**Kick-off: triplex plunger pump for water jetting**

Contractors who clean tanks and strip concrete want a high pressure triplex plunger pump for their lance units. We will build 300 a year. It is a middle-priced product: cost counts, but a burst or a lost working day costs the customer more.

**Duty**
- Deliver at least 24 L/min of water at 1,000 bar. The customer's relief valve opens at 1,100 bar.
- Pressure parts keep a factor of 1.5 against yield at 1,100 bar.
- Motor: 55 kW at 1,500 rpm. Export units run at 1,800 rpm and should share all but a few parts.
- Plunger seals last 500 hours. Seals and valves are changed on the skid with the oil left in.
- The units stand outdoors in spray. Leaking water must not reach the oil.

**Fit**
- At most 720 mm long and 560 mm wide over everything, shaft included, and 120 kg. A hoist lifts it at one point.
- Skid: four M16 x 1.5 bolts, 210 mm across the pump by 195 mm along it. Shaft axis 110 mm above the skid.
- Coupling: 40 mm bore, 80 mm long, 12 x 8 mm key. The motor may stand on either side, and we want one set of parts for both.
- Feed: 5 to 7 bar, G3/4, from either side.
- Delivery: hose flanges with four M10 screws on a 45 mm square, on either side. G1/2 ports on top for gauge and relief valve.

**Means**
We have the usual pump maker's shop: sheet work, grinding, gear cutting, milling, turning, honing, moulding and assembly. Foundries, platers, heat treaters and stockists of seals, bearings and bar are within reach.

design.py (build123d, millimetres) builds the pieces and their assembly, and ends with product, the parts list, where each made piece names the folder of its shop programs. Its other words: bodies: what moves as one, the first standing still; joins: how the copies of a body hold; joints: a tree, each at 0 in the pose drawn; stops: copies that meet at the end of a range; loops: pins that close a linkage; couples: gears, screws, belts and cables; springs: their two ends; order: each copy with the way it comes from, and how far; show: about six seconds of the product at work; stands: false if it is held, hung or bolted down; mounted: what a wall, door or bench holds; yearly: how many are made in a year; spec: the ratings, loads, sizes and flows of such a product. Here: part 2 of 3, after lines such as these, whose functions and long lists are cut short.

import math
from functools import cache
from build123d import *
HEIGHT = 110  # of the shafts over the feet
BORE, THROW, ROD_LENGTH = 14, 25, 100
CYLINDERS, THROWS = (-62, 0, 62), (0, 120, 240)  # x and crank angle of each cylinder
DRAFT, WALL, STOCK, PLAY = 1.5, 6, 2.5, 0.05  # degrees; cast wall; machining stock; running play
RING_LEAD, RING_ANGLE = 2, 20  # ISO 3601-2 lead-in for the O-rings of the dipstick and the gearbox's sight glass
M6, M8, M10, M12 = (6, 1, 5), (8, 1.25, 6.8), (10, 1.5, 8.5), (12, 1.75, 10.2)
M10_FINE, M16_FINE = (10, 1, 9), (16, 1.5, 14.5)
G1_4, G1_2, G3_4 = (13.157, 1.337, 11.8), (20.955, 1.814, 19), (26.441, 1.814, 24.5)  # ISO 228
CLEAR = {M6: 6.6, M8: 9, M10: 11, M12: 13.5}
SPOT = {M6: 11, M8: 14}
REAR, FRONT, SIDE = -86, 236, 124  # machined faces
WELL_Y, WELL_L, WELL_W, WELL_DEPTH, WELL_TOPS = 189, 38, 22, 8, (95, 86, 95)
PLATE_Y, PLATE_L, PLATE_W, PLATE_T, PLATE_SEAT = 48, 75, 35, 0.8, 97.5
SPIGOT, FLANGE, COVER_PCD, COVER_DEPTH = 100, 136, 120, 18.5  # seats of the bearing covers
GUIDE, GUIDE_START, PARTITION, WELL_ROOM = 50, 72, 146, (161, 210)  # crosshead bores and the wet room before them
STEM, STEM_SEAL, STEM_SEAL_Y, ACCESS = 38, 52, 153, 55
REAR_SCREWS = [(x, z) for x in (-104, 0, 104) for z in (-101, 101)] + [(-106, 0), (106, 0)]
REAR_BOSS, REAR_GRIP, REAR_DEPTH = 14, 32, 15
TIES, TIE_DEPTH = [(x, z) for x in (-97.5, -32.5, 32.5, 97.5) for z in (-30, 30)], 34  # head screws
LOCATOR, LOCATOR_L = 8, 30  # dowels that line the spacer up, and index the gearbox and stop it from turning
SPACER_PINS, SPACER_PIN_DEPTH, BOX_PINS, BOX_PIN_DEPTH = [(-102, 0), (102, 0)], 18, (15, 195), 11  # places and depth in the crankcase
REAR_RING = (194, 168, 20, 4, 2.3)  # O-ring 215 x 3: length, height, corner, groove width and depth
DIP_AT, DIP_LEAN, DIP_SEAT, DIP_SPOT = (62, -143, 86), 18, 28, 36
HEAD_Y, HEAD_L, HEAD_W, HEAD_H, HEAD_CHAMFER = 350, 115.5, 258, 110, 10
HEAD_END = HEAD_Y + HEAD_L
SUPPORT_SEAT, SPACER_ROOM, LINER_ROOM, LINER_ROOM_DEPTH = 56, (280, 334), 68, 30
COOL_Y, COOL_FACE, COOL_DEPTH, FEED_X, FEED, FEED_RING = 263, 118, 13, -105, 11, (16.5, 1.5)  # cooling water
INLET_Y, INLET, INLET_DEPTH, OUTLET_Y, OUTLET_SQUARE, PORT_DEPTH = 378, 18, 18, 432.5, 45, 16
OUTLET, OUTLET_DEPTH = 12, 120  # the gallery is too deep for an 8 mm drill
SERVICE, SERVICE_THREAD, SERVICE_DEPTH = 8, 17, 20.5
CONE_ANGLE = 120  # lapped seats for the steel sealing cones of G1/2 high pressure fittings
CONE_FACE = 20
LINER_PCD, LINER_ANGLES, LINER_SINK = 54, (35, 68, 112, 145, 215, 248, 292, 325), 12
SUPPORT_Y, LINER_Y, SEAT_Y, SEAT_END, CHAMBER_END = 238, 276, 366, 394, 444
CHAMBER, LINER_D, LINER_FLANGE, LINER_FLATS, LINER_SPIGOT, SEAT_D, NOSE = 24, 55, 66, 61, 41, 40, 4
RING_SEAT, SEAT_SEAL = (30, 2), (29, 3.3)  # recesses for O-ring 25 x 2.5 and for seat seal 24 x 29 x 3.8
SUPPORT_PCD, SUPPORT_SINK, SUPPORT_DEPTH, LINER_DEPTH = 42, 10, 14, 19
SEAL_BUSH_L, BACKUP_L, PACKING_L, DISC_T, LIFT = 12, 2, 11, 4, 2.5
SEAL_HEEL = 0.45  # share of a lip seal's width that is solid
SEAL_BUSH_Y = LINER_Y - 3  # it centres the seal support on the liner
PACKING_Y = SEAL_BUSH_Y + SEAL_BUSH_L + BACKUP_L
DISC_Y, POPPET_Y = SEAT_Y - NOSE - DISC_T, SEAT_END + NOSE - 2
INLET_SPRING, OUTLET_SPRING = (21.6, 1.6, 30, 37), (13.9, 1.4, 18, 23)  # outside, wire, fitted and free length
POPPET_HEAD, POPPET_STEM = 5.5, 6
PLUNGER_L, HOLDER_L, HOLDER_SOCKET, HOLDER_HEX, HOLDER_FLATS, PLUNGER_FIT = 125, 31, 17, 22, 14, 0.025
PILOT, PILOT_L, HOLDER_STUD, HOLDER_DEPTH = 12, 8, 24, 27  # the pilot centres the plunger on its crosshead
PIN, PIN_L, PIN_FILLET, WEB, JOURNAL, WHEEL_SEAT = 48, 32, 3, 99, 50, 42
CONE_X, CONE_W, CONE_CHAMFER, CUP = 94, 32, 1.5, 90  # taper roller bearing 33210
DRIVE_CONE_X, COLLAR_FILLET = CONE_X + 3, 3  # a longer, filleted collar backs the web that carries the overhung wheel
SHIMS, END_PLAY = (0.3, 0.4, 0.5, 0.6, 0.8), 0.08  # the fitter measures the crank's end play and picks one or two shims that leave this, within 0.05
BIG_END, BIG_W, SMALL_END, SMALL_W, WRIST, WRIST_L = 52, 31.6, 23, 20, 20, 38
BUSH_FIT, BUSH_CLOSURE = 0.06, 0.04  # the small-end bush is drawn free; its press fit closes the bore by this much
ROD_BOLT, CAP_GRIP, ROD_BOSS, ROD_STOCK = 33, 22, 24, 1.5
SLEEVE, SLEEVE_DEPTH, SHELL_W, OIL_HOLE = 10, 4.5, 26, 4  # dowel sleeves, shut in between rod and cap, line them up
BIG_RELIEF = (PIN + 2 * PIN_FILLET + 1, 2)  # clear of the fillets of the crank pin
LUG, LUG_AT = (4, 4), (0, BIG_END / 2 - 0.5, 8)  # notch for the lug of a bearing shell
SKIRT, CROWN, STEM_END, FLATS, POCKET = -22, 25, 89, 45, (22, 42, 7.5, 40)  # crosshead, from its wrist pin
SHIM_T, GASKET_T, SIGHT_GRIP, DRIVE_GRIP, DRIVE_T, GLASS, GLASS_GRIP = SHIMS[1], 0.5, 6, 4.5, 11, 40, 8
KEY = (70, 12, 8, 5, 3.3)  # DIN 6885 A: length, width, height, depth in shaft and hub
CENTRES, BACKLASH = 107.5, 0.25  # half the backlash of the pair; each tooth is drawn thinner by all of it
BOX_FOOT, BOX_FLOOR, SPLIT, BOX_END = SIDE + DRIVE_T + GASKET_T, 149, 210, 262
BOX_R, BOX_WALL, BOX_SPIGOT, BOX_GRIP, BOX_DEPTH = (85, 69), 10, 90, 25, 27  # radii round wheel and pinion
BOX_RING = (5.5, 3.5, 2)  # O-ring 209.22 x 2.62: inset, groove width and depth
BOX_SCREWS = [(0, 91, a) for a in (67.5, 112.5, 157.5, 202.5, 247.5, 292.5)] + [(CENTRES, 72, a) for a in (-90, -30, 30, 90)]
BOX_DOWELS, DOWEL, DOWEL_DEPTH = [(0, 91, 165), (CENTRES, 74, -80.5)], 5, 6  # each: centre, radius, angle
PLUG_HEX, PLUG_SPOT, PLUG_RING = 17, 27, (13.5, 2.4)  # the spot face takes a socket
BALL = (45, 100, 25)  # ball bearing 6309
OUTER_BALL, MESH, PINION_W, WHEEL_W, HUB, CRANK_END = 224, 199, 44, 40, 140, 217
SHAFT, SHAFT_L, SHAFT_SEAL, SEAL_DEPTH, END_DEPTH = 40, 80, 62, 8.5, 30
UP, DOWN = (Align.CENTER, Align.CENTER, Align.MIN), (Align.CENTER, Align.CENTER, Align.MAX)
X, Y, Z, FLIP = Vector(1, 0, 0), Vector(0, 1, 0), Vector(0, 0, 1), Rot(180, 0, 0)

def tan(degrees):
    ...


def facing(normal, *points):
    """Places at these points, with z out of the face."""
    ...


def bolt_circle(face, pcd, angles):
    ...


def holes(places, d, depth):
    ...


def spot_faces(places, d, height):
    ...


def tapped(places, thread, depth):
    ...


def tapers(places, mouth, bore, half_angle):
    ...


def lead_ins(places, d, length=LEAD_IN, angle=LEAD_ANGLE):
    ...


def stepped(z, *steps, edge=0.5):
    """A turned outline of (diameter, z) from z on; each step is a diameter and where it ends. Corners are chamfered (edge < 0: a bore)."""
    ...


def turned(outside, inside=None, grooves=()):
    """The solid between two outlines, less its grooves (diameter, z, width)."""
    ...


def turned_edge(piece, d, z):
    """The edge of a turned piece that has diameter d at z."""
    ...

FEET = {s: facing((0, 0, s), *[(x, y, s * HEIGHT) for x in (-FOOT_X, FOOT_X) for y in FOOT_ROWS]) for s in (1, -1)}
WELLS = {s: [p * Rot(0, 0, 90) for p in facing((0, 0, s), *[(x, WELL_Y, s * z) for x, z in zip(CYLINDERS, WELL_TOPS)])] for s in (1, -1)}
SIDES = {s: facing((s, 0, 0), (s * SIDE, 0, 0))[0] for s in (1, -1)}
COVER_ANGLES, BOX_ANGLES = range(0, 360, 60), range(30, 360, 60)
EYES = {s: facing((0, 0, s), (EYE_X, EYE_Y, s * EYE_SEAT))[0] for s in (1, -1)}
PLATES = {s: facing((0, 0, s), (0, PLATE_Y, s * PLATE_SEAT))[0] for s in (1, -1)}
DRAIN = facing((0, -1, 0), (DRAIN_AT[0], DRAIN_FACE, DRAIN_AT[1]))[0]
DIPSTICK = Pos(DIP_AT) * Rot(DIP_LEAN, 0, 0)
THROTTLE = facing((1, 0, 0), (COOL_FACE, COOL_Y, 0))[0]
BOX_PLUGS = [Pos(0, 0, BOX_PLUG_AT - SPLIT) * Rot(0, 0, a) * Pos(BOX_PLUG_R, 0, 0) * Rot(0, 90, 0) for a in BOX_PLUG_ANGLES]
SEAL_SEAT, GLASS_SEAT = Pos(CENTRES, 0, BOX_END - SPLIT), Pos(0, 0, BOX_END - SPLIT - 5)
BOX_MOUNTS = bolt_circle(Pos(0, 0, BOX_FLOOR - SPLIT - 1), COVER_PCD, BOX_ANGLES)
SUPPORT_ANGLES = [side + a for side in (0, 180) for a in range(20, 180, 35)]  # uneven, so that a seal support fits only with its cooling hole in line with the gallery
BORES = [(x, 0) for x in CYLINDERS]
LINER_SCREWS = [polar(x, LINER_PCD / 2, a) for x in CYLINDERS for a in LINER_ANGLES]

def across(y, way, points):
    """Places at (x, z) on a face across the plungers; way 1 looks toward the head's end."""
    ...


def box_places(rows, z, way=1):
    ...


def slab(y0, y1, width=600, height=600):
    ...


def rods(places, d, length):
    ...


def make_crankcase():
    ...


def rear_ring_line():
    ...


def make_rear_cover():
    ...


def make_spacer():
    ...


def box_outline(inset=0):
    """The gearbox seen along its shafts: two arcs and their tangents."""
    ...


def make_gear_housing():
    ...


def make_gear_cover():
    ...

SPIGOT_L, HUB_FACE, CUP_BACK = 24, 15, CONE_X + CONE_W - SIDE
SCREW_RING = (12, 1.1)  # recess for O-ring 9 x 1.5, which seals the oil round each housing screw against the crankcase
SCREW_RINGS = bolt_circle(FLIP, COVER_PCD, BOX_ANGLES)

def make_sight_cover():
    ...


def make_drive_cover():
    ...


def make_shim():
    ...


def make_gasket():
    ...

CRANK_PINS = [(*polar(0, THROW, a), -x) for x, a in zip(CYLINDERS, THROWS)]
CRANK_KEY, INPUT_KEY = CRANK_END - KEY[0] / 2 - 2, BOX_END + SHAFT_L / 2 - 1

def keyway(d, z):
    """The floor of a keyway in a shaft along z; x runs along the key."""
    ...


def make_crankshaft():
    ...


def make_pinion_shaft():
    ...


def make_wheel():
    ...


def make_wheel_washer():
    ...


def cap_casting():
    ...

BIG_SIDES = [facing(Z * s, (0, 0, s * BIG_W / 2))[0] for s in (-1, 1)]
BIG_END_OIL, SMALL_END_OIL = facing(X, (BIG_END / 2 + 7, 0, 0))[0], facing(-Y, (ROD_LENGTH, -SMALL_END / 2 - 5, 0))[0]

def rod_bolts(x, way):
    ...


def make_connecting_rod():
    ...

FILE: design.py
def make_rod_cap():
    with BuildPart() as cap:  # bolted to its rod, then faced, bored and honed with it; the two stay a numbered pair
        add(cap_casting())
        Box(200, 200, BIG_W, align=(Align.MIN, Align.CENTER, Align.CENTER), mode=Mode.INTERSECT)
        Cylinder(BIG_END / 2, BIG_W, mode=Mode.SUBTRACT)
        holes(BIG_SIDES, *BIG_RELIEF)
        spot_faces(rod_bolts(CAP_GRIP, 1), SPOT[M8], 10)
        holes(rod_bolts(0, -1), CLEAR[M8], CAP_GRIP)
        holes(rod_bolts(0, -1), SLEEVE, SLEEVE_DEPTH)
        holes([BIG_END_OIL], OIL_HOLE, 10)
        holes(facing(-X, LUG_AT), *LUG)
    return cap.part

CROSSHEAD_OUT = stepped(SKIRT, (GUIDE - PLAY, CROWN), edge=1) + [(STEM, CROWN), (STEM, STEM_END - 3), (STEM - 2, STEM_END)]
CLIP_GROOVE = (21, 1.1)  # DIN 472 20 x 1


def make_crosshead():
    with BuildPart() as crosshead:
        add(turned(CROSSHEAD_OUT))
        Box(FLATS, 2 * GUIDE, 3 * STEM_END, mode=Mode.INTERSECT)  # the flats vent the room before it
        with BuildSketch(Plane.XY.offset(SKIRT)):
            RectangleRounded(*POCKET[:3])
        extrude(amount=POCKET[3], mode=Mode.SUBTRACT)
        holes(facing(X, (GUIDE / 2, 0, 0)), WRIST, GUIDE)
        spot_faces(facing(X, (WRIST_L / 2, 0, 0)) + facing(-X, (-WRIST_L / 2, 0, 0)), *CLIP_GROOVE)
        tapped([Pos(0, 0, STEM_END)], M10, HOLDER_DEPTH)
        holes([Pos(0, 0, STEM_END)], PILOT, PILOT_L)
    return crosshead.part


WRIST_PIN = stepped(0.1, (WRIST - 0.03, WRIST_L - 0.1)), stepped(0.1, (8, WRIST_L - 0.1), edge=0)


def make_wrist_pin():
    return turned(*WRIST_PIN)


# ---------------------------------------------------------------- wet end, along z

SPLASH = (50, PILOT + 0.2, 1)
HOLDER_PILOT = PILOT - 0.015  # g6
HOLDER_OUT = [(8, -HOLDER_STUD), (M10[0], 1 - HOLDER_STUD), (M10[0], -PILOT_L), (HOLDER_PILOT - 1, -PILOT_L), (HOLDER_PILOT, 0.5 - PILOT_L), (HOLDER_PILOT, 0),
              (HOLDER_HEX + 4, 0), (HOLDER_HEX + 4, HOLDER_L - 1), (HOLDER_HEX + 2, HOLDER_L)]
HOLDER_RELIEF = [(7.7, -PILOT_L - 3.15, 3.15)]
SUPPORT_L, LINER_L = LINER_Y - SUPPORT_Y, SEAT_Y - LINER_Y
FLANGE_END = HEAD_Y - LINER_Y - 0.3  # short of the head, so that the liner screws clamp the valve seat
SUPPORT_OUT = stepped(0, (SUPPORT_SEAT - 0.1, SUPPORT_L))
HOLDER_ROOM, LOW_SEAL, SEAL_RING_L = (27, 10), (22, 6), 4  # room for the holder's hexagon; outside and width of the low pressure seal
SUPPORT_CLIP = (23, HOLDER_ROOM[1] + 2, 1.1)  # DIN 472 22 x 1
SEAL_RING_Z = SUPPORT_CLIP[1] + SUPPORT_CLIP[2]
SUPPORT_IN = stepped(0, HOLDER_ROOM, (LOW_SEAL[0], SEAL_RING_Z + SEAL_RING_L + LOW_SEAL[1] + 0.2), (BORE + 2, SEAL_BUSH_Y - SUPPORT_Y), (CHAMBER, SUPPORT_L), edge=-0.5)
SUPPORT_GROOVES = [(52, 12, 3.6), (52, 32.4, 3.6)]  # O-rings
SUPPORT_SCREWS, SUPPORT_HOLE = bolt_circle(FLIP, SUPPORT_PCD, SUPPORT_ANGLES), 6.4
SUPPORT_COOLING, COOLING_HOLE = facing(X, (SUPPORT_SEAT / 2, 0, COOL_Y - SUPPORT_Y + 2))[0], 4  # the cooling water's only way, round the plunger
SEAL_RING = stepped(0, (LOW_SEAL[0] - 0.1, SEAL_RING_L)), stepped(0, (BORE + 0.2, SEAL_RING_L), edge=0)
LINER_OUT = stepped(0, (LINER_D, 46), (LINER_FLANGE, FLANGE_END), (LINER_SPIGOT - PLAY, LINER_L))
PACKING_LEAD = [(CHAMBER + 1.2, RING_SEAT[1]), (CHAMBER, RING_SEAT[1] + 2)]
LINER_IN = stepped(0, RING_SEAT, edge=0) + PACKING_LEAD + [(CHAMBER, LINER_L - SEAT_SEAL[1])] + stepped(LINER_L - SEAT_SEAL[1], (SEAT_SEAL[0], LINER_L), edge=0)
LINER_GROOVE = [(37.8, LINER_L - 9, 2.7)]  # O-ring 38 x 2
SEAL_BUSHING = ([(CHAMBER - PLAY - 0.6, 0), (CHAMBER - PLAY, 0.3), (CHAMBER - PLAY, SEAL_BUSH_L)],  # square toward the back-up ring
                stepped(0, (BORE + 0.1, SEAL_BUSH_L), edge=0))
BUSHING_Y, SPREADER_L = PACKING_Y + SEAL_HEEL * PACKING_L, 6.5  # the bushing's nose stands on the packing's heel, between its lips
BUSHING_L = DISC_Y - LIFT - BUSHING_Y
PLUNGER_BUSHING = ([(20.5, 0), (21.5, SPREADER_L)] + stepped(SPREADER_L, (CHAMBER - 0.1, DISC_Y - INLET_SPRING[2] - BUSHING_Y), (18, BUSHING_L), edge=0.3),
                   [(17.5, 0), (16.5, SPREADER_L)] + stepped(SPREADER_L, (BORE + 0.5, BUSHING_L), edge=0))
INLET_VALVE = stepped(0, (CHAMBER - 0.3, DISC_T), edge=0.3), stepped(0, (10, DISC_T), edge=0)
SEAT_L = SEAT_END - SEAT_Y
SEAT_OUT = stepped(-NOSE, (CHAMBER - 0.25, 0), (LINER_SPIGOT - PLAY, INLET_Y - SEAT_Y), (SEAT_D - PLAY, SEAT_L), (CHAMBER - 0.25, SEAT_L + NOSE))  # stepped: it goes in one way only

SEAT_IN = [(8, -NOSE), (8, SEAT_L + NOSE - 1.5), (11, SEAT_L + NOSE)]
SEAT_WAIST = [(32, INLET_Y - SEAT_Y - 6, 12)]
WAIST_FILLET, NOSE_FILLET = 3, 0.8  # in the waist, and at the root of the inlet nose
SEAT_PCD, SEAT_HOLE, SEAT_ANGLES = 17, 4, range(0, 360, 60)
SEAT_GROOVE = (3.5, 1.5)  # round at its floor; joins the holes under the inlet valve, which opens at 0.7 bar
SEAT_HOLES, SEAT_HOLE_DEPTH, SEAT_PORT_DEPTH = bolt_circle(Pos(0, 0, -NOSE) * FLIP, SEAT_PCD, SEAT_ANGLES), INLET_Y - SEAT_Y + NOSE + 3.5, 7
SEAT_PORTS = [Rot(0, 0, a) * Pos(SEAT_WAIST[0][0] / 2, 0, INLET_Y - SEAT_Y) * Rot(0, 90, 0) for a in SEAT_ANGLES]
GUIDE_Y, GUIDE_FLOOR = SEAT_END + NOSE + 0.3, POPPET_Y + POPPET_HEAD + OUTLET_SPRING[2]  # clear of the seat; its spring holds it back
OUTLET_VALVE = [(7, 0), (14, 3.5)] + stepped(0, (14, POPPET_HEAD), (10.5, GUIDE_FLOOR - LIFT - POPPET_Y), (POPPET_STEM - 0.25, 38), edge=0.3)[2:]
VALVE_GUIDE = (stepped(0, (CHAMBER - 0.1, 8), (20, GUIDE_FLOOR - GUIDE_Y + 4), (14, CHAMBER_END - GUIDE_Y), edge=0.3),
               stepped(0, (16.5, GUIDE_FLOOR - GUIDE_Y), (POPPET_STEM, CHAMBER_END - GUIDE_Y), edge=0))
GUIDE_WINDOWS = [(Rot(0, 0, a) * Pos(CHAMBER / 2, 0, z) * Rot(0, 90, 0), d) for d, z, a in ((7, 13, 0), (7, 13, 90), (3, 42, 0))]  # the last vents the stem


def make_splash_washer():
    return turned(stepped(0, (SPLASH[0], SPLASH[2]), edge=0), stepped(0, SPLASH[1:], edge=0))


def make_plunger_holder():
    with BuildPart() as holder:  # at the end of the stroke its hexagon stands 10 out of the crankcase, for an open spanner
        add(turned(HOLDER_OUT, grooves=HOLDER_RELIEF))
        with BuildSketch(Plane.XY.offset(HOLDER_L - HOLDER_FLATS)):
            Circle(HOLDER_HEX)
            RegularPolygon(HOLDER_HEX / 2, 6, major_radius=False, mode=Mode.SUBTRACT)
        extrude(amount=HOLDER_L, mode=Mode.SUBTRACT)
        holes([Pos(0, 0, HOLDER_L)], BORE - PLUNGER_FIT, HOLDER_SOCKET)
    return holder.part


def make_seal_support():
    with BuildPart() as support:
        add(turned(SUPPORT_OUT, SUPPORT_IN, SUPPORT_GROOVES))
        spot_faces([Pos(0, 0, SUPPORT_CLIP[1])], SUPPORT_CLIP[0], SUPPORT_CLIP[2])
        holes(SUPPORT_SCREWS, SPOT[M6], SUPPORT_SINK)
        holes(SUPPORT_SCREWS, SUPPORT_HOLE, SUPPORT_L)
        holes([SUPPORT_COOLING], COOLING_HOLE, SUPPORT_SEAT)
    return support.part


def make_seal_ring():
    return turned(*SEAL_RING)


def make_liner():
    with BuildPart() as liner:
        add(turned(LINER_OUT, LINER_IN, LINER_GROOVE))
        Box(LINER_FLATS, 2 * LINER_FLANGE, 3 * LINER_L, mode=Mode.INTERSECT)
        tapped(SUPPORT_SCREWS, M6, SUPPORT_DEPTH)
        tapped(bolt_circle(Pos(0, 0, FLANGE_END), LINER_PCD, LINER_ANGLES), M8, LINER_DEPTH)
    return liner.part


def make_seal_bushing():
    return turned(*SEAL_BUSHING)


def make_plunger_bushing():
    return turned(*PLUNGER_BUSHING)


def make_inlet_valve():
    return turned(*INLET_VALVE)


def make_valve_seat():
    with BuildPart() as seat:
        add(turned(SEAT_OUT, SEAT_IN, SEAT_WAIST))
        d, z, width = SEAT_WAIST[0]
        fillet(turned_edge(seat, d, z) + turned_edge(seat, d, z + width), WAIST_FILLET)
        fillet(turned_edge(seat, *SEAT_OUT[2]), NOSE_FILLET)
        holes(SEAT_HOLES, SEAT_HOLE, SEAT_HOLE_DEPTH)
        holes(SEAT_PORTS, SEAT_HOLE, SEAT_PORT_DEPTH)
        with BuildSketch(Plane.XZ):
            with Locations((SEAT_PCD / 2, -NOSE)):
                SlotOverall(SEAT_GROOVE[0], 2 * SEAT_GROOVE[1])
        revolve(axis=Axis.Z, mode=Mode.SUBTRACT)
    return seat.part


def make_outlet_valve():
    return turned(OUTLET_VALVE)


def make_valve_guide():
    with BuildPart() as guide:
        add(turned(*VALVE_GUIDE))
        for place, d in GUIDE_WINDOWS:
            holes([place], d, CHAMBER)
    return guide.part


def coil(outside, wire, fitted, free):
    return turned(stepped(0, (outside, fitted), edge=0), stepped(0, (outside - 2 * wire, fitted), edge=0))


def make_inlet_spring():
    return coil(*INLET_SPRING)


def make_outlet_spring():
    return coil(*OUTLET_SPRING)


HEAD_BORES = [(LINER_SPIGOT, INLET_Y), (SEAT_D, SEAT_END), (SEAT_SEAL[0], SEAT_END + SEAT_SEAL[1]), (CHAMBER, CHAMBER_END)]
INLETS, OUTLETS = ({s: facing((s, 0, 0), (s * HEAD_W / 2, y, 0))[0] for s in (1, -1)} for y in (INLET_Y, OUTLET_Y))
OUTLET_SCREWS = [(a * OUTLET_SQUARE / 2, b * OUTLET_SQUARE / 2) for a in (-1, 1) for b in (-1, 1)]
SERVICE_PORTS = facing(Z, *[(x, OUTLET_Y, HEAD_H / 2) for x in CYLINDERS[::2]])
PULLERS, PULLER_DEPTH = across(HEAD_END, 1, [(FEED_X, 0), (-FEED_X, 0)]), 12


def make_head():
    with BuildPart() as head:
        add(slab(HEAD_Y, HEAD_END, HEAD_W, HEAD_H))
        chamfer(head.edges().filter_by(Axis.Y), HEAD_CHAMFER)
        for d, end in HEAD_BORES:
            holes(across(HEAD_Y, -1, BORES), d, end - HEAD_Y)
        lead_ins(across(HEAD_Y, -1, BORES), LINER_SPIGOT)
        for s in (1, -1):
            tapped([INLETS[s]], G3_4, INLET_DEPTH)
            holes([INLETS[s]], INLET, HEAD_W / 2)
            holes([OUTLETS[s]], OUTLET, OUTLET_DEPTH)
            tapers([OUTLETS[s]], CONE_FACE, OUTLET, CONE_ANGLE / 2)
            tapped([OUTLETS[s] * Pos(p) for p in OUTLET_SCREWS], M10, PORT_DEPTH)
        holes(SERVICE_PORTS, G1_2[0], SERVICE_THREAD)  # for the user's gauge and relief valve
        holes(SERVICE_PORTS, G1_2[2], SERVICE_DEPTH)
        tapers([p * Pos(0, 0, -SERVICE_DEPTH) for p in SERVICE_PORTS], G1_2[2], SERVICE, CONE_ANGLE / 2)
        holes(SERVICE_PORTS, SERVICE, HEAD_H / 2)
        holes(across(HEAD_END, 1, TIES), CLEAR[M12], HEAD_L)
        holes(across(HEAD_END, 1, LINER_SCREWS), CLEAR[M8], HEAD_L)
        holes(across(HEAD_END, 1, LINER_SCREWS), SPOT[M8], LINER_SINK)
        tapped(PULLERS, M12, PULLER_DEPTH)
        holes(across(HEAD_Y, -1, [(FEED_X, 0)]), *FEED_RING)
        holes(across(HEAD_Y, -1, [(FEED_X, 0)]), 4, INLET_Y - HEAD_Y)
    return head.part


INLET_WASHER = (27, 32, 2)  # bore, outside and thickness
BLANK, BLANK_T, BLANK_GAP, BLANK_NOSE = 62, 20, 1, 13  # square, thickness, gap to the head, and the small end of its cone


def make_blank_flange():
    with BuildPart() as blank:  # z = 0 is the head's face; only the cone touches the head, so it takes the whole clamp load
        with BuildSketch(Plane.XY.offset(BLANK_GAP)):
            RectangleRounded(BLANK, BLANK, 8)
        extrude(amount=BLANK_T)
        add(turned([(BLANK_NOSE, (BLANK_NOSE - CONE_FACE) / 2 / tan(CONE_ANGLE / 2)), (CONE_FACE + 2 * BLANK_GAP * tan(CONE_ANGLE / 2), BLANK_GAP)]))
        holes([Pos(*p, BLANK_GAP + BLANK_T) for p in OUTLET_SCREWS], CLEAR[M10], BLANK_T)
    return blank.part


# ---------------------------------------------------------------- fittings

THROTTLE_HEX, THROTTLE_L, THROTTLE_JET, WASHER_T = 17, 13, 1.5, 1.5
THROTTLE_OUT = [(8.6, -12), (M10_FINE[0], -11.3), (M10_FINE[0], 0), (19.6, 0), (19.6, THROTTLE_L - 1), (17.6, THROTTLE_L)]
THROTTLE_RELIEF, THROTTLE_PORT, THROTTLE_BORE = [(8.5, -2, 2)], 8, (5, 18)
EYE_T, EYE_W, EYE_D, EYE_HOLE, EYE_HIGH, EYE_AHEAD, EYE_BEND = 5, 26, 40, 22, 35, 21, 7.5
TUBE_OUT = [(24, -110), (24, -22), (DIP_SEAT + 0.7, -16.5), (DIP_SEAT + 0.7, 0), (32, 0), (32, 3)]
TUBE_BORE = 20
TUBE_IN = stepped(-110, (TUBE_BORE, 3 - RING_LEAD), edge=0) + [(TUBE_BORE + 2 * RING_LEAD * tan(RING_ANGLE), 3)]
TUBE_GROOVES = [(DIP_SEAT - 0.1, -15.3, 15.3), (25.1, -7, 2.5)]  # behind the barb, and for O-ring 25.12 x 1.78
TUBE_VENT = facing(X, (DIP_SEAT / 2, 0, -45))[0]  # lets the crankcase breathe
PLUG_T, PLUG_HOLE, CAP_D = 4, 15, 26


def make_throttle():
    with BuildPart() as throttle:
        add(turned(THROTTLE_OUT, grooves=THROTTLE_RELIEF))
        with BuildSketch():
            Circle(THROTTLE_HEX)
            RegularPolygon(THROTTLE_HEX / 2, 6, major_radius=False, mode=Mode.SUBTRACT)
        extrude(amount=THROTTLE_L, mode=Mode.SUBTRACT)
        tapped([Pos(0, 0, THROTTLE_L)], G1_4, THROTTLE_PORT)
        holes([Pos(0, 0, THROTTLE_L)], *THROTTLE_BORE)
        holes([Pos(0, 0, THROTTLE_L)], THROTTLE_JET, 30)
    return throttle.part


def make_lifting_bracket():
    with BuildPart() as bracket:
        with BuildSketch():
            Circle(EYE_W / 2)
            with Locations((0, EYE_AHEAD - EYE_BEND)):
                Rectangle(EYE_W, EYE_AHEAD - EYE_BEND, align=(Align.CENTER, Align.MAX))
            Circle(CLEAR[M12] / 2, mode=Mode.SUBTRACT)
        extrude(amount=EYE_T)
        revolve(bracket.faces().sort_by(Axis.Y)[-1], Axis((0, EYE_AHEAD - EYE_BEND, EYE_T + EYE_BEND), X), 90)
        with BuildSketch(Plane.XZ.offset(-EYE_AHEAD)):
            with BuildLine():
                crown = CenterArc((0, EYE_HIGH), EYE_D / 2, -18, 216)
                Polyline(crown @ 1, (-EYE_W / 2, EYE_T + EYE_BEND), (EYE_W / 2, EYE_T + EYE_BEND), crown @ 0)
            make_face()
            with Locations((0, EYE_HIGH)):
                Circle(EYE_HOLE / 2, mode=Mode.SUBTRACT)
        extrude(amount=-EYE_T)
    return bracket.part


def make_rating_plate():
    with BuildPart() as plate:
        with BuildSketch():
            RectangleRounded(PLATE_L, PLATE_W, 5)
        extrude(amount=PLATE_T)
    return plate.part


def make_dipstick_tube():
    with BuildPart() as tube:
        add(turned(TUBE_OUT, TUBE_IN, TUBE_GROOVES))
        holes([TUBE_VENT], 5, DIP_SEAT)
    return tube.part


def make_casing_plug():
    with BuildPart() as plug:
        with BuildSketch():
            SlotOverall(WELL_L + 10, WELL_W + 10)
        extrude(amount=PLUG_T, taper=5)
        fillet(plug.edges().group_by(Axis.Z)[-1], 2)
        with BuildSketch():
            SlotOverall(WELL_L + 0.6, WELL_W + 0.6)
        extrude(amount=1 - WELL_DEPTH, taper=1)
        with BuildSketch():
            SlotOverall(WELL_L - 5, WELL_W - 5)
        extrude(amount=1 - WELL_DEPTH, taper=-1, mode=Mode.SUBTRACT)
        Cylinder(PLUG_HOLE / 2, PLUG_T, align=UP, mode=Mode.SUBTRACT)
    return plug.part


def make_plug_cap():
    rim, stem = CAP_D / 2, PLUG_HOLE / 2
    with BuildPart() as cap:
        with BuildSketch(Plane.XZ) as section:
            Polygon((0, 10), (rim - 0.3, 10), (rim, 4), (rim - 2, 4), (rim - 2.3, 7), (stem + 1.2, 7), (stem + 1, 0), (stem + 0.3, 0), (stem + 0.2, -6),
                    (stem - 1.2, -6), (stem - 1.4, 7), (0, 7), align=None)
            fillet(section.vertices().group_by(Axis.Y)[-1].sort_by(Axis.X)[-1], 3)
        revolve(axis=Axis.Z)
    return cap.part


# ---------------------------------------------------------------- bought parts

def socket_screw(d, length):
    head, key = {6: (10, 5), 8: (13, 6), 10: (16, 8), 12: (18, 10)}[d]
    with BuildPart() as screw:
        add(turned([(d - 1.2, -length), (d, 0.6 - length), (d, 0), (head, 0), (head, 0.9 * d), (head - 0.17 * d, d)]))
        with BuildSketch(Plane.XY.offset(d)):
            RegularPolygon(key / 2, 6, major_radius=False)
        extrude(amount=-0.55 * d, mode=Mode.SUBTRACT)
    return screw.part


def hexagon_headed(shank, flats, height):
    with BuildPart() as bolt:
        with BuildSketch():
            RegularPolygon(flats / 2, 6, major_radius=False)
        extrude(amount=height)
        Cone(0.48 * flats + 1.7 * height, 0.48 * flats, height, align=UP, mode=Mode.INTERSECT)
        add(turned(shank))
    return bolt.part


def hex_bolt(length):
    return hexagon_headed([(10.8, -length), (12, 0.6 - length), (12, 0)], 18, 7.5)


def screw_plug(thread, length, neck, groove, flats, height):
    return hexagon_headed([(thread[2], -length), (thread[0], 1 - length), (thread[0], -groove), (neck, -groove), (neck, 0)], flats, height)


def o_ring(bore, cord):
    return Solid.make_torus((bore + cord) / 2, cord / 2)


def laid_ring(line, cord):
    """An O-ring as it lies in a groove that is not round."""
    with BuildPart() as ring:
        with BuildSketch(Plane(line @ 0, z_dir=line % 0)):
            Circle(cord / 2)
        sweep(path=line)
    return ring.part


def ring(bore, outside, length):
    return turned(stepped(0, (outside, length), edge=0), stepped(0, (bore, length), edge=0))


def lip_seal(shaft, outside, width):
    """Heel on z = 0; the lips open toward +z and are drawn free, into what they press on."""
    h = outside - shaft
    return turned([(outside - 1, 0), (outside, 0.5), (outside, 0.4 * width), (outside + 0.05 * h, 0.7 * width), (outside + 0.05 * h, width), (outside - 0.25 * h, width),
                   (outside - 0.35 * h, SEAL_HEEL * width), (shaft + 0.35 * h, SEAL_HEEL * width), (shaft + 0.25 * h, width)],
                  [(shaft + 0.1 * h, 0), (shaft - 0.1 * h, 0.7 * width), (shaft - 0.1 * h, width)])


def seat_seal():
    """A U ring that opens toward the bore, about z = 0; its lips are drawn free."""
    heel = SEAT_SEAL[1] / 2
    return turned([(CHAMBER, -1.9), (SEAT_SEAL[0], -heel), (SEAT_SEAL[0], heel), (CHAMBER, 1.9)], [(CHAMBER, -0.9), (26.5, -0.5), (26.5, 0.5), (CHAMBER, 0.9)])


def circlip(groove):
    with BuildPart() as clip:
        with BuildSketch():
            Circle(groove / 2)
            with Locations((0, -0.4)):
                Circle(groove / 2 - 2, mode=Mode.SUBTRACT)
            Rectangle(5, groove, align=(Align.CENTER, Align.MAX), mode=Mode.SUBTRACT)
        extrude(amount=1)
    return clip.part


def parallel_key():
    with BuildPart() as key:
        with BuildSketch():
            SlotOverall(*KEY[:2])
        extrude(amount=KEY[2])
    return key.part


def big_end_shell():
    with BuildPart() as shell:  # drawn as fitted, without the crush that holds it
        Cylinder(BIG_END / 2, SHELL_W)
        split(bisect_by=Plane.YZ)
        add(rods(facing(X, LUG_AT), LUG[0] - 0.1, LUG[1] - 0.05))
        Cylinder(PIN / 2 + 0.03, SHELL_W, mode=Mode.SUBTRACT)
        holes([BIG_END_OIL], OIL_HOLE, 10)
    return shell.part


def small_end_bush():
    with BuildPart() as bush:
        add(Pos(ROD_LENGTH, 0, -SMALL_W / 2) * ring(WRIST + BUSH_CLOSURE, SMALL_END + BUSH_FIT, SMALL_W))
        holes([SMALL_END_OIL], OIL_HOLE, 8)
    return bush.part


def dipstick():
    with BuildPart() as stick:
        add(turned([(5, -112), (5, -20), (19, -20), (19.9, -18), (19.9, 0), (26, 0), (26, 10), (33, 10), (33, 15), (30, 17)], grooves=[(17.2, -9, 2.4)]))
        with BuildSketch():
            RegularPolygon(15.5, 8)
        extrude(amount=10)
    return stick.part


def elbow():
    with BuildPart() as body:
        add(hexagon_headed([(G1_4[2], -6), (G1_4[0], -5), (G1_4[0], 0)], 16, 5.5))
        with Locations((0, 0, 5.5)):
            Cylinder(7, 11, align=UP)
        with Locations(Pos(0, 0, 16.5) * Rot(0, 90, 0)):
            Sphere(7)
            add(turned([(14, 0), (14, 8), (18, 10), (18, 22), (12, 22), (12, 23.5), (15, 23.5), (15, 25)]))
        holes([Pos(0, 0, 19)], 7, 26)
        holes([Pos(25, 0, 16.5) * Rot(0, 90, 0)], 7, 25)
        holes([Pos(25, 0, 16.5) * Rot(0, 90, 0)], 10, 16)
    return body.part


# ---------------------------------------------------------------- assembly

PUMP = Pos(0, 0, HEIGHT)


def drive(at, y=0):
    """A place on the crank's axis, or y ahead of it, with z toward the input end."""
    return PUMP * facing(-X, (-at, y, 0))[0]


def on_plungers(y):
    """A place on each plunger's axis, with z toward the head."""
    return [PUMP * p for p in across(y, 1, BORES)]


SWINGS = [-math.degrees(math.asin(y / ROD_LENGTH)) for _, y, _ in CRANK_PINS]
RODS = [drive(0) * Pos(pin) * Rot(0, 0, swing) for pin, swing in zip(CRANK_PINS, SWINGS)]
WRISTS = [(rod * Pos(ROD_LENGTH, 0)).position for rod in RODS]
CROSSHEADS = [facing(Y, wrist)[0] for wrist in WRISTS]
HOLDERS = [p * Pos(0, 0, STEM_END + SPLASH[2]) for p in CROSSHEADS]

SIGHT, DRIVE, BOX = PUMP * SIDES[1] * Pos(0, 0, SHIM_T), drive(SIDE), drive(SPLIT)

if __name__ == "__main__":
    cone = turned([(68, 0), (68, 4), (83, 7), (75, CONE_W - 2), (60, CONE_W - 2), (60, CONE_W)], stepped(0, (JOURNAL, CONE_W), edge=-CONE_CHAMFER))
    cup = turned(stepped(7.5, (CUP, CONE_W)), [(82.9, 7.5), (74.4, CONE_W)])
    inner_ring = turned(stepped(0, (BALL[0] + 20, 5), (BALL[1] - 10, BALL[2] - 5), (BALL[0] + 20, BALL[2])), stepped(0, (BALL[0], BALL[2]), edge=-1))

    outer_ring = turned(stepped(0, (BALL[1], BALL[2]), edge=1), stepped(0, (BALL[1] - 15, 5 - PLAY), (BALL[1] - 9.9, BALL[2] - 5 + PLAY), (BALL[1] - 15, BALL[2]), edge=-0.5))
    glass = turned([(GLASS - 1, -11), (GLASS + 0.8, -9), (GLASS + 0.8, -GLASS_GRIP - 0.1), (GLASS - 0.1, -GLASS_GRIP - 0.1), (GLASS - 0.1, 0), (GLASS + 4, 0), (GLASS + 3, 1.5)],
                   [(GLASS - 3, -11), (GLASS - 3, -6.5), (GLASS - 7, -6), (GLASS - 7, -2), (0, -2), (0, 1.5)], [(GLASS - 4, -4.9, 3.4)])
    hole_plug = turned([(15, -9), (16, -7), (16, 0), (21, 0), (21, 2), (17, 4.5)], [(12, -9), (12, 1), (0, 1), (0, 4.5)])
    m6_18, m6_40, m6_45, m8_40, m8_50, m8_120, m12_260 = (socket_screw(*size) for size in ((6, 18), (6, 40), (6, 45), (8, 40), (8, 50), (8, 120), (12, 260)))
    rod, cap, crosshead, wrist_pin, shell, key = make_connecting_rod(), make_rod_cap(), make_crosshead(), make_wrist_pin(), big_end_shell(), parallel_key()
    holder, support, liner, seat, guide = make_plunger_holder(), make_seal_support(), make_liner(), make_valve_seat(), make_valve_guide()
    casing_plug, plug_cap, locator = make_casing_plug(), make_plug_cap(), turned(stepped(0, (LOCATOR, LOCATOR_L), edge=0.8))
    throttle = PUMP * THROTTLE * Pos(0, 0, WASHER_T)
    assembly = Compound(children=[
        PUMP * make_crankcase(),  # Crankcase-1
        PUMP * make_rear_cover(),  # Rear cover-1
        PUMP * Plane.XZ.offset(REAR_RING[4] / 2 - REAR).location * laid_ring(rear_ring_line(), 3),  # Rear cover O-ring-1
        *[PUMP * p * m6_45 for p in across(REAR - REAR_GRIP, -1, REAR_SCREWS)],  # Rear cover screw
        PUMP * DRAIN * screw_plug(G1_2, 13, 17.1, 3, 27, 9),  # Drain plug-1
        PUMP * DRAIN * Pos(0, 0, -1.5) * o_ring(17.13, 2.62),  # Drain plug O-ring-1
        PUMP * DIPSTICK * make_dipstick_tube(),  # Dipstick tube-1
        PUMP * DIPSTICK * Pos(0, 0, -5.75) * o_ring(25.12, 1.78),  # Tube O-ring-1
        PUMP * DIPSTICK * Pos(0, 0, 3) * dipstick(),  # Dipstick-1
        PUMP * DIPSTICK * Pos(0, 0, -4.8) * o_ring(17.17, 1.78),  # Dipstick O-ring-1
        PUMP * SIDES[1] * make_shim(),  # Shim-1
        SIGHT * make_sight_cover(),  # Sight cover-1
        DRIVE * make_drive_cover(),  # Drive cover-1
        *[p * Pos(0, 0, -6.3) * o_ring(96, 2.5) for p in (SIGHT, DRIVE)],  # Cover O-ring
        *[DRIVE * p * Pos(0, 0, -SCREW_RING[1] / 2) * o_ring(9, 1.5) for p in SCREW_RINGS],  # Housing screw O-ring
        *[p * m6_18 for face in (SIGHT * Pos(0, 0, SIGHT_GRIP), DRIVE * Pos(0, 0, DRIVE_GRIP)) for p in bolt_circle(face, COVER_PCD, COVER_ANGLES)],  # Cover screw
        *[p * glass for p in (SIGHT * Pos(0, 0, HUB_FACE), BOX * GLASS_SEAT)],  # Sight glass
        *[p * Pos(0, 0, -3.2) * o_ring(GLASS - 4, 2.5) for p in (SIGHT * Pos(0, 0, HUB_FACE), BOX * GLASS_SEAT)],  # Glass O-ring
        *[p * cup for p in (drive(-CONE_X - END_PLAY) * FLIP, drive(DRIVE_CONE_X))],  # Bearing cup
        *[p * cone for p in (drive(-CONE_X) * FLIP, drive(DRIVE_CONE_X))],  # Bearing cone
        drive(0) * make_crankshaft(),  # Crankshaft-1
        *[p * key for p in (drive(0) * keyway(WHEEL_SEAT, CRANK_KEY).location, drive(0, CENTRES) * keyway(SHAFT, INPUT_KEY).location)],  # Key
        *[p * rod for p in RODS],  # Connecting rod
        *[p * Rot(0, 0, 180) * cap for p in RODS],  # Rod cap
        *[p * Rot(0, 0, a) * shell for a in (0, 180) for p in RODS],  # Big-end shell
        *[p * bolt * m8_40 for p in RODS for bolt in rod_bolts(-CAP_GRIP, -1)],  # Rod screw
        *[p * bolt * ring(8.2, SLEEVE, 8) for p in RODS for bolt in rod_bolts(-SLEEVE_DEPTH, 1)],  # Dowel sleeve
        *[p * small_end_bush() for p in RODS],  # Small-end bush
        *[p * crosshead for p in CROSSHEADS],  # Crosshead
        *[p * facing(X, (-WRIST_L / 2, 0, 0))[0] * wrist_pin for p in CROSSHEADS],  # Wrist pin
        *[p * facing((s, 0, 0), (s * WRIST_L / 2 + s * 0.05, 0, 0))[0] * circlip(CLIP_GROOVE[0]) for p in CROSSHEADS for s in (1, -1)],  # Wrist pin circlip
        *[p * FLIP * lip_seal(STEM, STEM_SEAL, 7) for p in on_plungers(STEM_SEAL_Y + 7)],  # Stem seal
        *[p * Pos(0, 0, STEM_END) * make_splash_washer() for p in CROSSHEADS],  # Splash washer
        *[p * holder for p in HOLDERS],  # Plunger holder
        *[p * Pos(0, 0, HOLDER_L - HOLDER_SOCKET) * turned(stepped(0, (BORE, PLUNGER_L), edge=1)) for p in HOLDERS],  # Plunger
        PUMP * make_spacer(),  # Spacer-1
        PUMP * THROTTLE * ring(10.2, 14, WASHER_T),  # Throttle washer-1
        throttle * make_throttle(),  # Throttle-1
        throttle * Pos(0, 0, THROTTLE_L) * elbow(),  # Elbow-1
        *[p * support for p in on_plungers(SUPPORT_Y)],  # Seal support
        *[p * o_ring(52.07, 2.62) for _, z, w in SUPPORT_GROOVES for p in on_plungers(SUPPORT_Y + z + w / 2)],  # Support O-ring
        *[p * circlip(SUPPORT_CLIP[0]) for p in on_plungers(SUPPORT_Y + SUPPORT_CLIP[1] + 0.05)],  # Support circlip
        *[p * make_seal_ring() for p in on_plungers(SUPPORT_Y + SEAL_RING_Z)],  # Seal ring
        *[p * lip_seal(BORE, *LOW_SEAL) for p in on_plungers(SUPPORT_Y + SEAL_RING_Z + SEAL_RING_L)],  # Low pressure seal
        *[s * m6_40 for p in on_plungers(SUPPORT_Y + SUPPORT_SINK) for s in bolt_circle(p * FLIP, SUPPORT_PCD, SUPPORT_ANGLES)],  # Support screw
        *[p * liner for p in on_plungers(LINER_Y)],  # Liner
        *[p * o_ring(38, 2) for p in on_plungers(SEAT_Y - 7.65)],  # Liner O-ring
        *[p * o_ring(25, 2.5) for p in on_plungers(LINER_Y + RING_SEAT[1] / 2)],  # Face O-ring
        *[p * seat_seal() for y in (SEAT_Y - SEAT_SEAL[1] / 2, SEAT_END + SEAT_SEAL[1] / 2) for p in on_plungers(y)],  # Seat seal
        *[p * make_seal_bushing() for p in on_plungers(SEAL_BUSH_Y)],  # Seal bushing
        *[p * ring(BORE + 0.04, CHAMBER - 0.02, BACKUP_L) for p in on_plungers(SEAL_BUSH_Y + SEAL_BUSH_L)],  # Back-up ring
        *[p * lip_seal(BORE, CHAMBER, PACKING_L) for p in on_plungers(PACKING_Y)],  # High pressure seal
        *[p * make_plunger_bushing() for p in on_plungers(BUSHING_Y)],  # Plunger bushing
        *[p * make_inlet_spring() for p in on_plungers(DISC_Y - INLET_SPRING[2])],  # Inlet spring
        *[p * make_inlet_valve() for p in on_plungers(DISC_Y)],  # Inlet valve
        *[p * seat for p in on_plungers(SEAT_Y)],  # Valve seat
        *[p * make_outlet_valve() for p in on_plungers(POPPET_Y)],  # Outlet valve
        *[p * make_outlet_spring() for p in on_plungers(POPPET_Y + POPPET_HEAD)],  # Outlet spring
        *[p * guide for p in on_plungers(GUIDE_Y)],  # Valve guide
        PUMP * make_head(),  # Head-1
        PUMP * across(HEAD_Y + 0.75, 1, [(FEED_X, 0)])[0] * o_ring(12, 2),  # Feed O-ring-1
        *[PUMP * p * m8_120 for p in across(HEAD_END - LINER_SINK, 1, LINER_SCREWS)],  # Liner screw
        *[PUMP * p * m12_260 for p in across(HEAD_END, 1, TIES)],  # Head screw
        *[PUMP * p * locator for p in across(FRONT - SPACER_PIN_DEPTH, 1, SPACER_PINS) + bolt_circle(SIDES[-1] * Pos(0, 0, -BOX_PIN_DEPTH), COVER_PCD, BOX_PINS)],  # Locating dowel
        drive(SIDE + DRIVE_T) * make_gasket(),  # Gasket-1
        BOX * make_gear_housing(),  # Gear housing-1
        *[BOX * p * m8_40 for p in BOX_MOUNTS],  # Housing screw
        *[p * outer_ring for p in (drive(BOX_FLOOR, CENTRES), drive(OUTER_BALL, CENTRES))],  # Ball bearing outer ring
        *[p * inner_ring for p in (drive(BOX_FLOOR, CENTRES), drive(OUTER_BALL, CENTRES))],  # Ball bearing inner ring
        drive(MESH, CENTRES) * make_pinion_shaft(),  # Pinion shaft-1
        drive(MESH) * make_wheel(),  # Wheel-1
        drive(MESH + WHEEL_W / 2) * make_wheel_washer(),  # Wheel washer-1
        drive(MESH + WHEEL_W / 2 + 8) * hex_bolt(40),  # Wheel screw-1
        BOX * Pos(0, 0, -BOX_RING[2] / 2) * laid_ring(box_outline(BOX_RING[0]).wire(), 2.62),  # Gearbox O-ring-1
        *[BOX * p * turned(stepped(0, (DOWEL, 10))) for p in box_places(BOX_DOWELS, -5)],  # Dowel
        BOX * make_gear_cover(),  # Gear cover-1
        *[BOX * p * m8_50 for p in box_places(BOX_SCREWS, BOX_GRIP)],  # Gearbox screw
        drive(BOX_END, CENTRES) * FLIP * lip_seal(BALL[0], SHAFT_SEAL, 8),  # Shaft seal-1
        *[BOX * p * screw_plug(G1_4, 9, 10.8, PLUG_RING[1], PLUG_HEX, 7) for p in BOX_PLUGS],  # Gearbox plug
        *[BOX * p * Pos(0, 0, -1.2) * o_ring(10.82, 1.78) for p in BOX_PLUGS],  # Gearbox plug O-ring
        *[PUMP * p * casing_plug for p in WELLS[1] + WELLS[-1]],  # Casing plug
        *[PUMP * p * Pos(0, 0, PLUG_T) * plug_cap for p in WELLS[1]],  # Plug cap
        *[PUMP * p * hole_plug for p in FEET[1]],  # Hole plug
        PUMP * EYES[1] * make_lifting_bracket(),  # Lifting bracket-1
        PUMP * EYES[1] * Pos(0, 0, EYE_T) * hex_bolt(25),  # Bracket screw-1
        PUMP * PLATES[1] * make_rating_plate(),  # Rating plate-1
        PUMP * INLETS[-1] * ring(*INLET_WASHER),  # Inlet washer-1
        PUMP * INLETS[-1] * Pos(0, 0, INLET_WASHER[2]) * screw_plug(G3_4, 16, 24, 3, 32, 9),  # Inlet plug-1
        PUMP * OUTLETS[-1] * make_blank_flange(),  # Blank flange-1
        *[PUMP * OUTLETS[-1] * Pos(*p, BLANK_GAP + BLANK_T) * socket_screw(10, 35) for p in OUTLET_SCREWS],  # Blank screw
    ])

PAINT, STAINLESS, BRONZE, STEEL, GREY = "#d9dcdf paint", "stainless steel", "bronze", "ground steel", "#b4b8bc plastic"
MADE = {
    "Crankcase": ("cast iron", PAINT), "Spacer": ("cast iron", PAINT), "Gear housing": ("cast iron", PAINT), "Gear cover": ("cast iron", PAINT),
    "Rear cover": ("aluminium A356", PAINT), "Sight cover": ("aluminium A356", PAINT), "Drive cover": ("aluminium A356", PAINT),
    "Crankshaft": ("alloy steel 42CrMo4", STEEL), "Connecting rod": ("ductile iron", "cast iron"), "Rod cap": ("ductile iron", "cast iron"),
    "Crosshead": ("stainless steel 420", STEEL), "Wrist pin": ("case-hardening steel 16MnCr5", STEEL),
    "Pinion shaft": ("case-hardening steel 16MnCr5", STEEL), "Wheel": ("case-hardening steel 16MnCr5", STEEL), "Wheel washer": ("steel C45", "bright steel"),
    "Plunger holder": ("stainless steel 420", STAINLESS), "Splash washer": ("stainless steel 304", STAINLESS),
    "Head": ("stainless steel 17-4PH", STAINLESS), "Blank flange": ("stainless steel 420", STAINLESS), "Liner": ("stainless steel 420", STAINLESS), "Seal support": ("stainless steel 420", STAINLESS),
    "Valve seat": ("stainless steel 420", STEEL), "Inlet valve": ("stainless steel 420", STEEL), "Outlet valve": ("stainless steel 420", STEEL),
    "Inlet spring": ("stainless steel 304", STAINLESS), "Outlet spring": ("stainless steel 304", STAINLESS),
    "Valve guide": ("phosphor bronze", BRONZE), "Plunger bushing": ("phosphor bronze", BRONZE), "Seal bushing": ("phosphor bronze", BRONZE),
    "Seal ring": ("phosphor bronze", BRONZE), "Throttle": ("brass C360", "nickel"),
    "Shim": ("steel DC01", "bright steel"), "Gasket": ("card", "grey"), "Lifting bracket": ("structural steel S355", "zinc steel"),
    "Rating plate": ("aluminium 5052-H32", "aluminium"), "Dipstick tube": ("acetal (POM)", GREY), "Casing plug": ("TPE", GREY), "Plug cap": ("TPE", GREY),
}
TEMPERED = ("Seal support", "Plunger holder", "Crosshead", "Crankshaft", "Blank flange")  # their stock is ordered quenched and tempered, to yield at 600 MPa or more
HEAD_HRC = 38  # its block is ordered in condition H1025, to yield at 1000 MPa or more; the liners' 420 is hardened and tempered to 34 HRC, to yield at 800
# Class 12.9: rod screws at 35 Nm, housing screws at 32, liner screws at 25 (17 kN each, which the valve seat bears), support screws at 12, head screws at 80, blank screws at 35
# Rod, housing, support and wheel screws and the plunger holders go in with thread locker, and the throttle with thread sealant; neither is listed
SCREWS = {"Rear cover screw": "ISO4762 M6x45", "Cover screw": "ISO4762 M6x18", "Support screw": "ISO4762 M6x40", "Rod screw": "ISO4762 M8x40",
          "Housing screw": "ISO4762 M8x40", "Gearbox screw": "ISO4762 M8x50", "Liner screw": "ISO4762 M8x120", "Head screw": "ISO4762 M12x260", "Blank screw": "ISO4762 M10x35",
          "Wheel screw": "ISO4017 M12x40", "Bracket screw": "ISO4017 M12x25", "Dowel": "ISO2338 5x10", "Locating dowel": "ISO2338 8x30"}
O_RINGS = {"Drain plug O-ring": "17.13x2.62", "Tube O-ring": "25.12x1.78", "Cover O-ring": "96x2.5", "Support O-ring": "52.07x2.62",
           "Liner O-ring": "38x2", "Face O-ring": "25x2.5", "Feed O-ring": "12x2", "Gearbox plug O-ring": "10.82x1.78",
           "Dipstick O-ring": "17.17x1.78", "Glass O-ring": "36x2.5", "Housing screw O-ring": "9x1.5"}
NBR, RACE = ("rubber NBR", "black rubber"), ("bearing steel 100Cr6", STEEL)

UNITS = {
    "Bearing cup": ("taper roller bearing 33210, 50 x 90 x 32", *RACE), "Bearing cone": ("taper roller bearing 33210, 50 x 90 x 32", *RACE),
    "Ball bearing outer ring": ("ball bearing 6309, 45 x 100 x 25", *RACE), "Ball bearing inner ring": ("ball bearing 6309, 45 x 100 x 25", *RACE),
    "Big-end shell": ("half bearing shell 48 x 52 x 26 with oil hole, steel-backed bronze", "phosphor bronze", BRONZE),
    "Small-end bush": ("small-end bush 20 x 23 x 20 with oil hole, steel-backed lead bronze, bore H7 once pressed in", "phosphor bronze", BRONZE),
    "Key": ("parallel key DIN6885 A 12 x 8 x 70", "steel C45", "bright steel"),
    "Wrist pin circlip": ("bore circlip DIN 472 20 x 1", "spring steel", "blackened steel"),
    "Support circlip": ("bore circlip DIN 472 22 x 1, stainless", "stainless spring steel 301", STAINLESS),
    "Stem seal": ("rod oil seal 38 x 52 x 7, NBR", *NBR), "Shaft seal": ("oil lip seal 45 x 62 x 8, NBR", *NBR),
    "Low pressure seal": ("U-cup water seal 14 x 22 x 6, NBR", *NBR), "High pressure seal": ("plunger packing 14 x 24 x 11, fabric and NBR, 1500 bar", *NBR),
    "Plunger": ("ground and polished tungsten carbide rod 14 h5 x 125, nickel binder, chamfered", "tungsten carbide", STEEL),
    "Back-up ring": ("back-up ring 14 x 24 x 2, carbon-filled PEEK", "PEEK", "black plastic"),
    "Seat seal": ("static face seal 24 x 29 x 3.8, polyurethane U ring with PEEK heel, 1500 bar", "TPU", "black rubber"),
    "Rear cover O-ring": ("O-ring 215 x 3, NBR", *NBR), "Gearbox O-ring": ("O-ring 209.22 x 2.62, NBR", *NBR),
    "Sight glass": ("snap-in oil sight glass 40", "PA6", "clear"), "Dipstick": ("push-in oil dipstick with breather, 20 x 112", "PA6", GREY),
    "Hole plug": ("push-in plug for M16 holes", "LDPE", GREY), "Throttle washer": ("sealing ring DIN 7603 10 x 14 x 1.5", "aluminium 1050-H14", "aluminium"),
    "Dowel sleeve": ("hollow dowel 10 x 8.2 x 8, steel", "steel C45", "bright steel"),
    "Drain plug": ("hexagon screw plug G1/2", "brass C360", "nickel"), "Gearbox plug": ("hexagon screw plug G1/4", "brass C360", "nickel"),
    "Elbow": ("push-in swivel elbow G1/4, 10 mm tube, 10 bar", "brass C360", "nickel"),
    "Inlet plug": ("hexagon screw plug G3/4", "brass C360", "nickel"), "Inlet washer": ("sealing ring 27 x 32 x 2, nylon", "PA6", GREY),
}


def thread(size, start, end, male=True):
    return {"male": male, "d": size[0], "pitch": size[1], "from": [0, 0, start], "to": [0, 0, end]}


def copies(name, first, last=None):
    return [f"{name}-{k}" for k in range(first, (last or first) + 1)]


def put(*names, way=Z, travel=60, **more):
    straight = {} if "path" in more else {"from": list(way), "travel": travel}
    return {"put": [n for name in names for n in ([name] if isinstance(name, str) else name)], **straight, **more}


def stretched(*names):
    return {"put": list(names), "in_place": "opened"}


def group(name, steps, way=Z, travel=60, **more):
    return [{"group": name, "steps": steps}, put("@" + name, way=way, travel=travel, **more)]


pieces = {name: {"folder": name.lower().replace(" ", "_").replace("-", ""), "material": m, "finish": f} for name, (m, f) in MADE.items()}
pieces |= {name: {"bought": size} for name, size in SCREWS.items()}
pieces |= {name: {"bought": "ORING " + size, "material": "rubber NBR"} for name, size in O_RINGS.items()}
pieces |= {name: {"bought": what, "material": m, "finish": f} for name, (what, m, f) in UNITS.items()}
for name, threads in {"Drain plug": [thread(G1_2, -3, -13)], "Inlet plug": [thread(G3_4, -3, -16)], "Gearbox plug": [thread(G1_4, -PLUG_RING[1], -9)], "Elbow": [thread(G1_4, 0, -6)],
                      "Plunger holder": [thread(M10, HOLDER_RELIEF[0][1], -HOLDER_STUD)], "Crosshead": [thread(M10, STEM_END - PILOT_L, STEM_END - HOLDER_DEPTH, False)],
                      "Throttle": [thread(M10_FINE, -2, -12), thread(G1_4, THROTTLE_L, THROTTLE_L - THROTTLE_PORT, False)]}.items():
    pieces[name]["threads"] = threads
pieces["Spacer"]["threads"] = [{"male": False, "d": M10_FINE[0], "pitch": M10_FINE[1], "from": [COOL_FACE, COOL_Y, 0], "to": [COOL_FACE - COOL_DEPTH, COOL_Y, 0]}]
pieces["Support screw"]["finish"] = "zinc flake steel"
pieces["Plunger"]["grams"] = 280
for name in ("Wrist pin circlip", "Support circlip"):
    pieces[name]["flexible"] = True

bodies = {"frame": ["Crankcase-1"], "input": ["Pinion shaft-1", "Key-2", *copies("Ball bearing inner ring", 1, 2)],
          "crank": ["Crankshaft-1", "Key-1", "Wheel-1", "Wheel washer-1", "Wheel screw-1", *copies("Bearing cone", 1, 2)]}
joints = [{"name": "input", "type": "hinge", "on": "frame", "moves": "input", "at": [-MESH, CENTRES, HEIGHT], "axis": [-1, 0, 0]},
          {"name": "crank", "type": "hinge", "on": "frame", "moves": "crank", "at": [0, 0, HEIGHT], "axis": [-1, 0, 0]}]
joins = [["Rating plate-1", "Crankcase-1", "glue"], ["Dipstick tube-1", "Rear cover-1", "snap"], ["Sight glass-1", "Sight cover-1", "snap"], ["Sight glass-2", "Gear cover-1", "snap"],
         ["Dipstick O-ring-1", "Dipstick tube-1", "press"],  # the dipstick pulls out by hand against this ring
         ["Shaft seal-1", "Gear cover-1", "press"], ["Bearing cup-1", "Sight cover-1", "press"], ["Bearing cup-2", "Drive cover-1", "press"],
         *[[c, "Crankshaft-1", "press"] for c in copies("Bearing cone", 1, 2)], *[[c, "Pinion shaft-1", "press"] for c in copies("Ball bearing inner ring", 1, 2)],
         *[[c, "Crankcase-1", "press"] for c in copies("Casing plug", 1, 6) + copies("Stem seal", 1, 3)],
         ["Wheel-1", "Crankshaft-1", "press"],
         ["Key-2", "Pinion shaft-1", "press"],  # tight in a P9 keyway, drawn size on size
         *[[c, "Gear housing-1", "press"] for c in copies("Dowel", 1, 2)], *[[c, "Crankcase-1", "press"] for c in copies("Locating dowel", 1, 4)],  # m6 in H7, drawn size on size
         *[[c, "Crankcase-1", "press"] for c in copies("Hole plug", 1, 4)]]  # they grip the crests of the threads, and are drawn at the major diameter
loops, stops, springs, rod_steps, cap_steps, liner_steps, valve_steps, plunger_steps, forward = [], [], [], [], [], [], [], [], {}
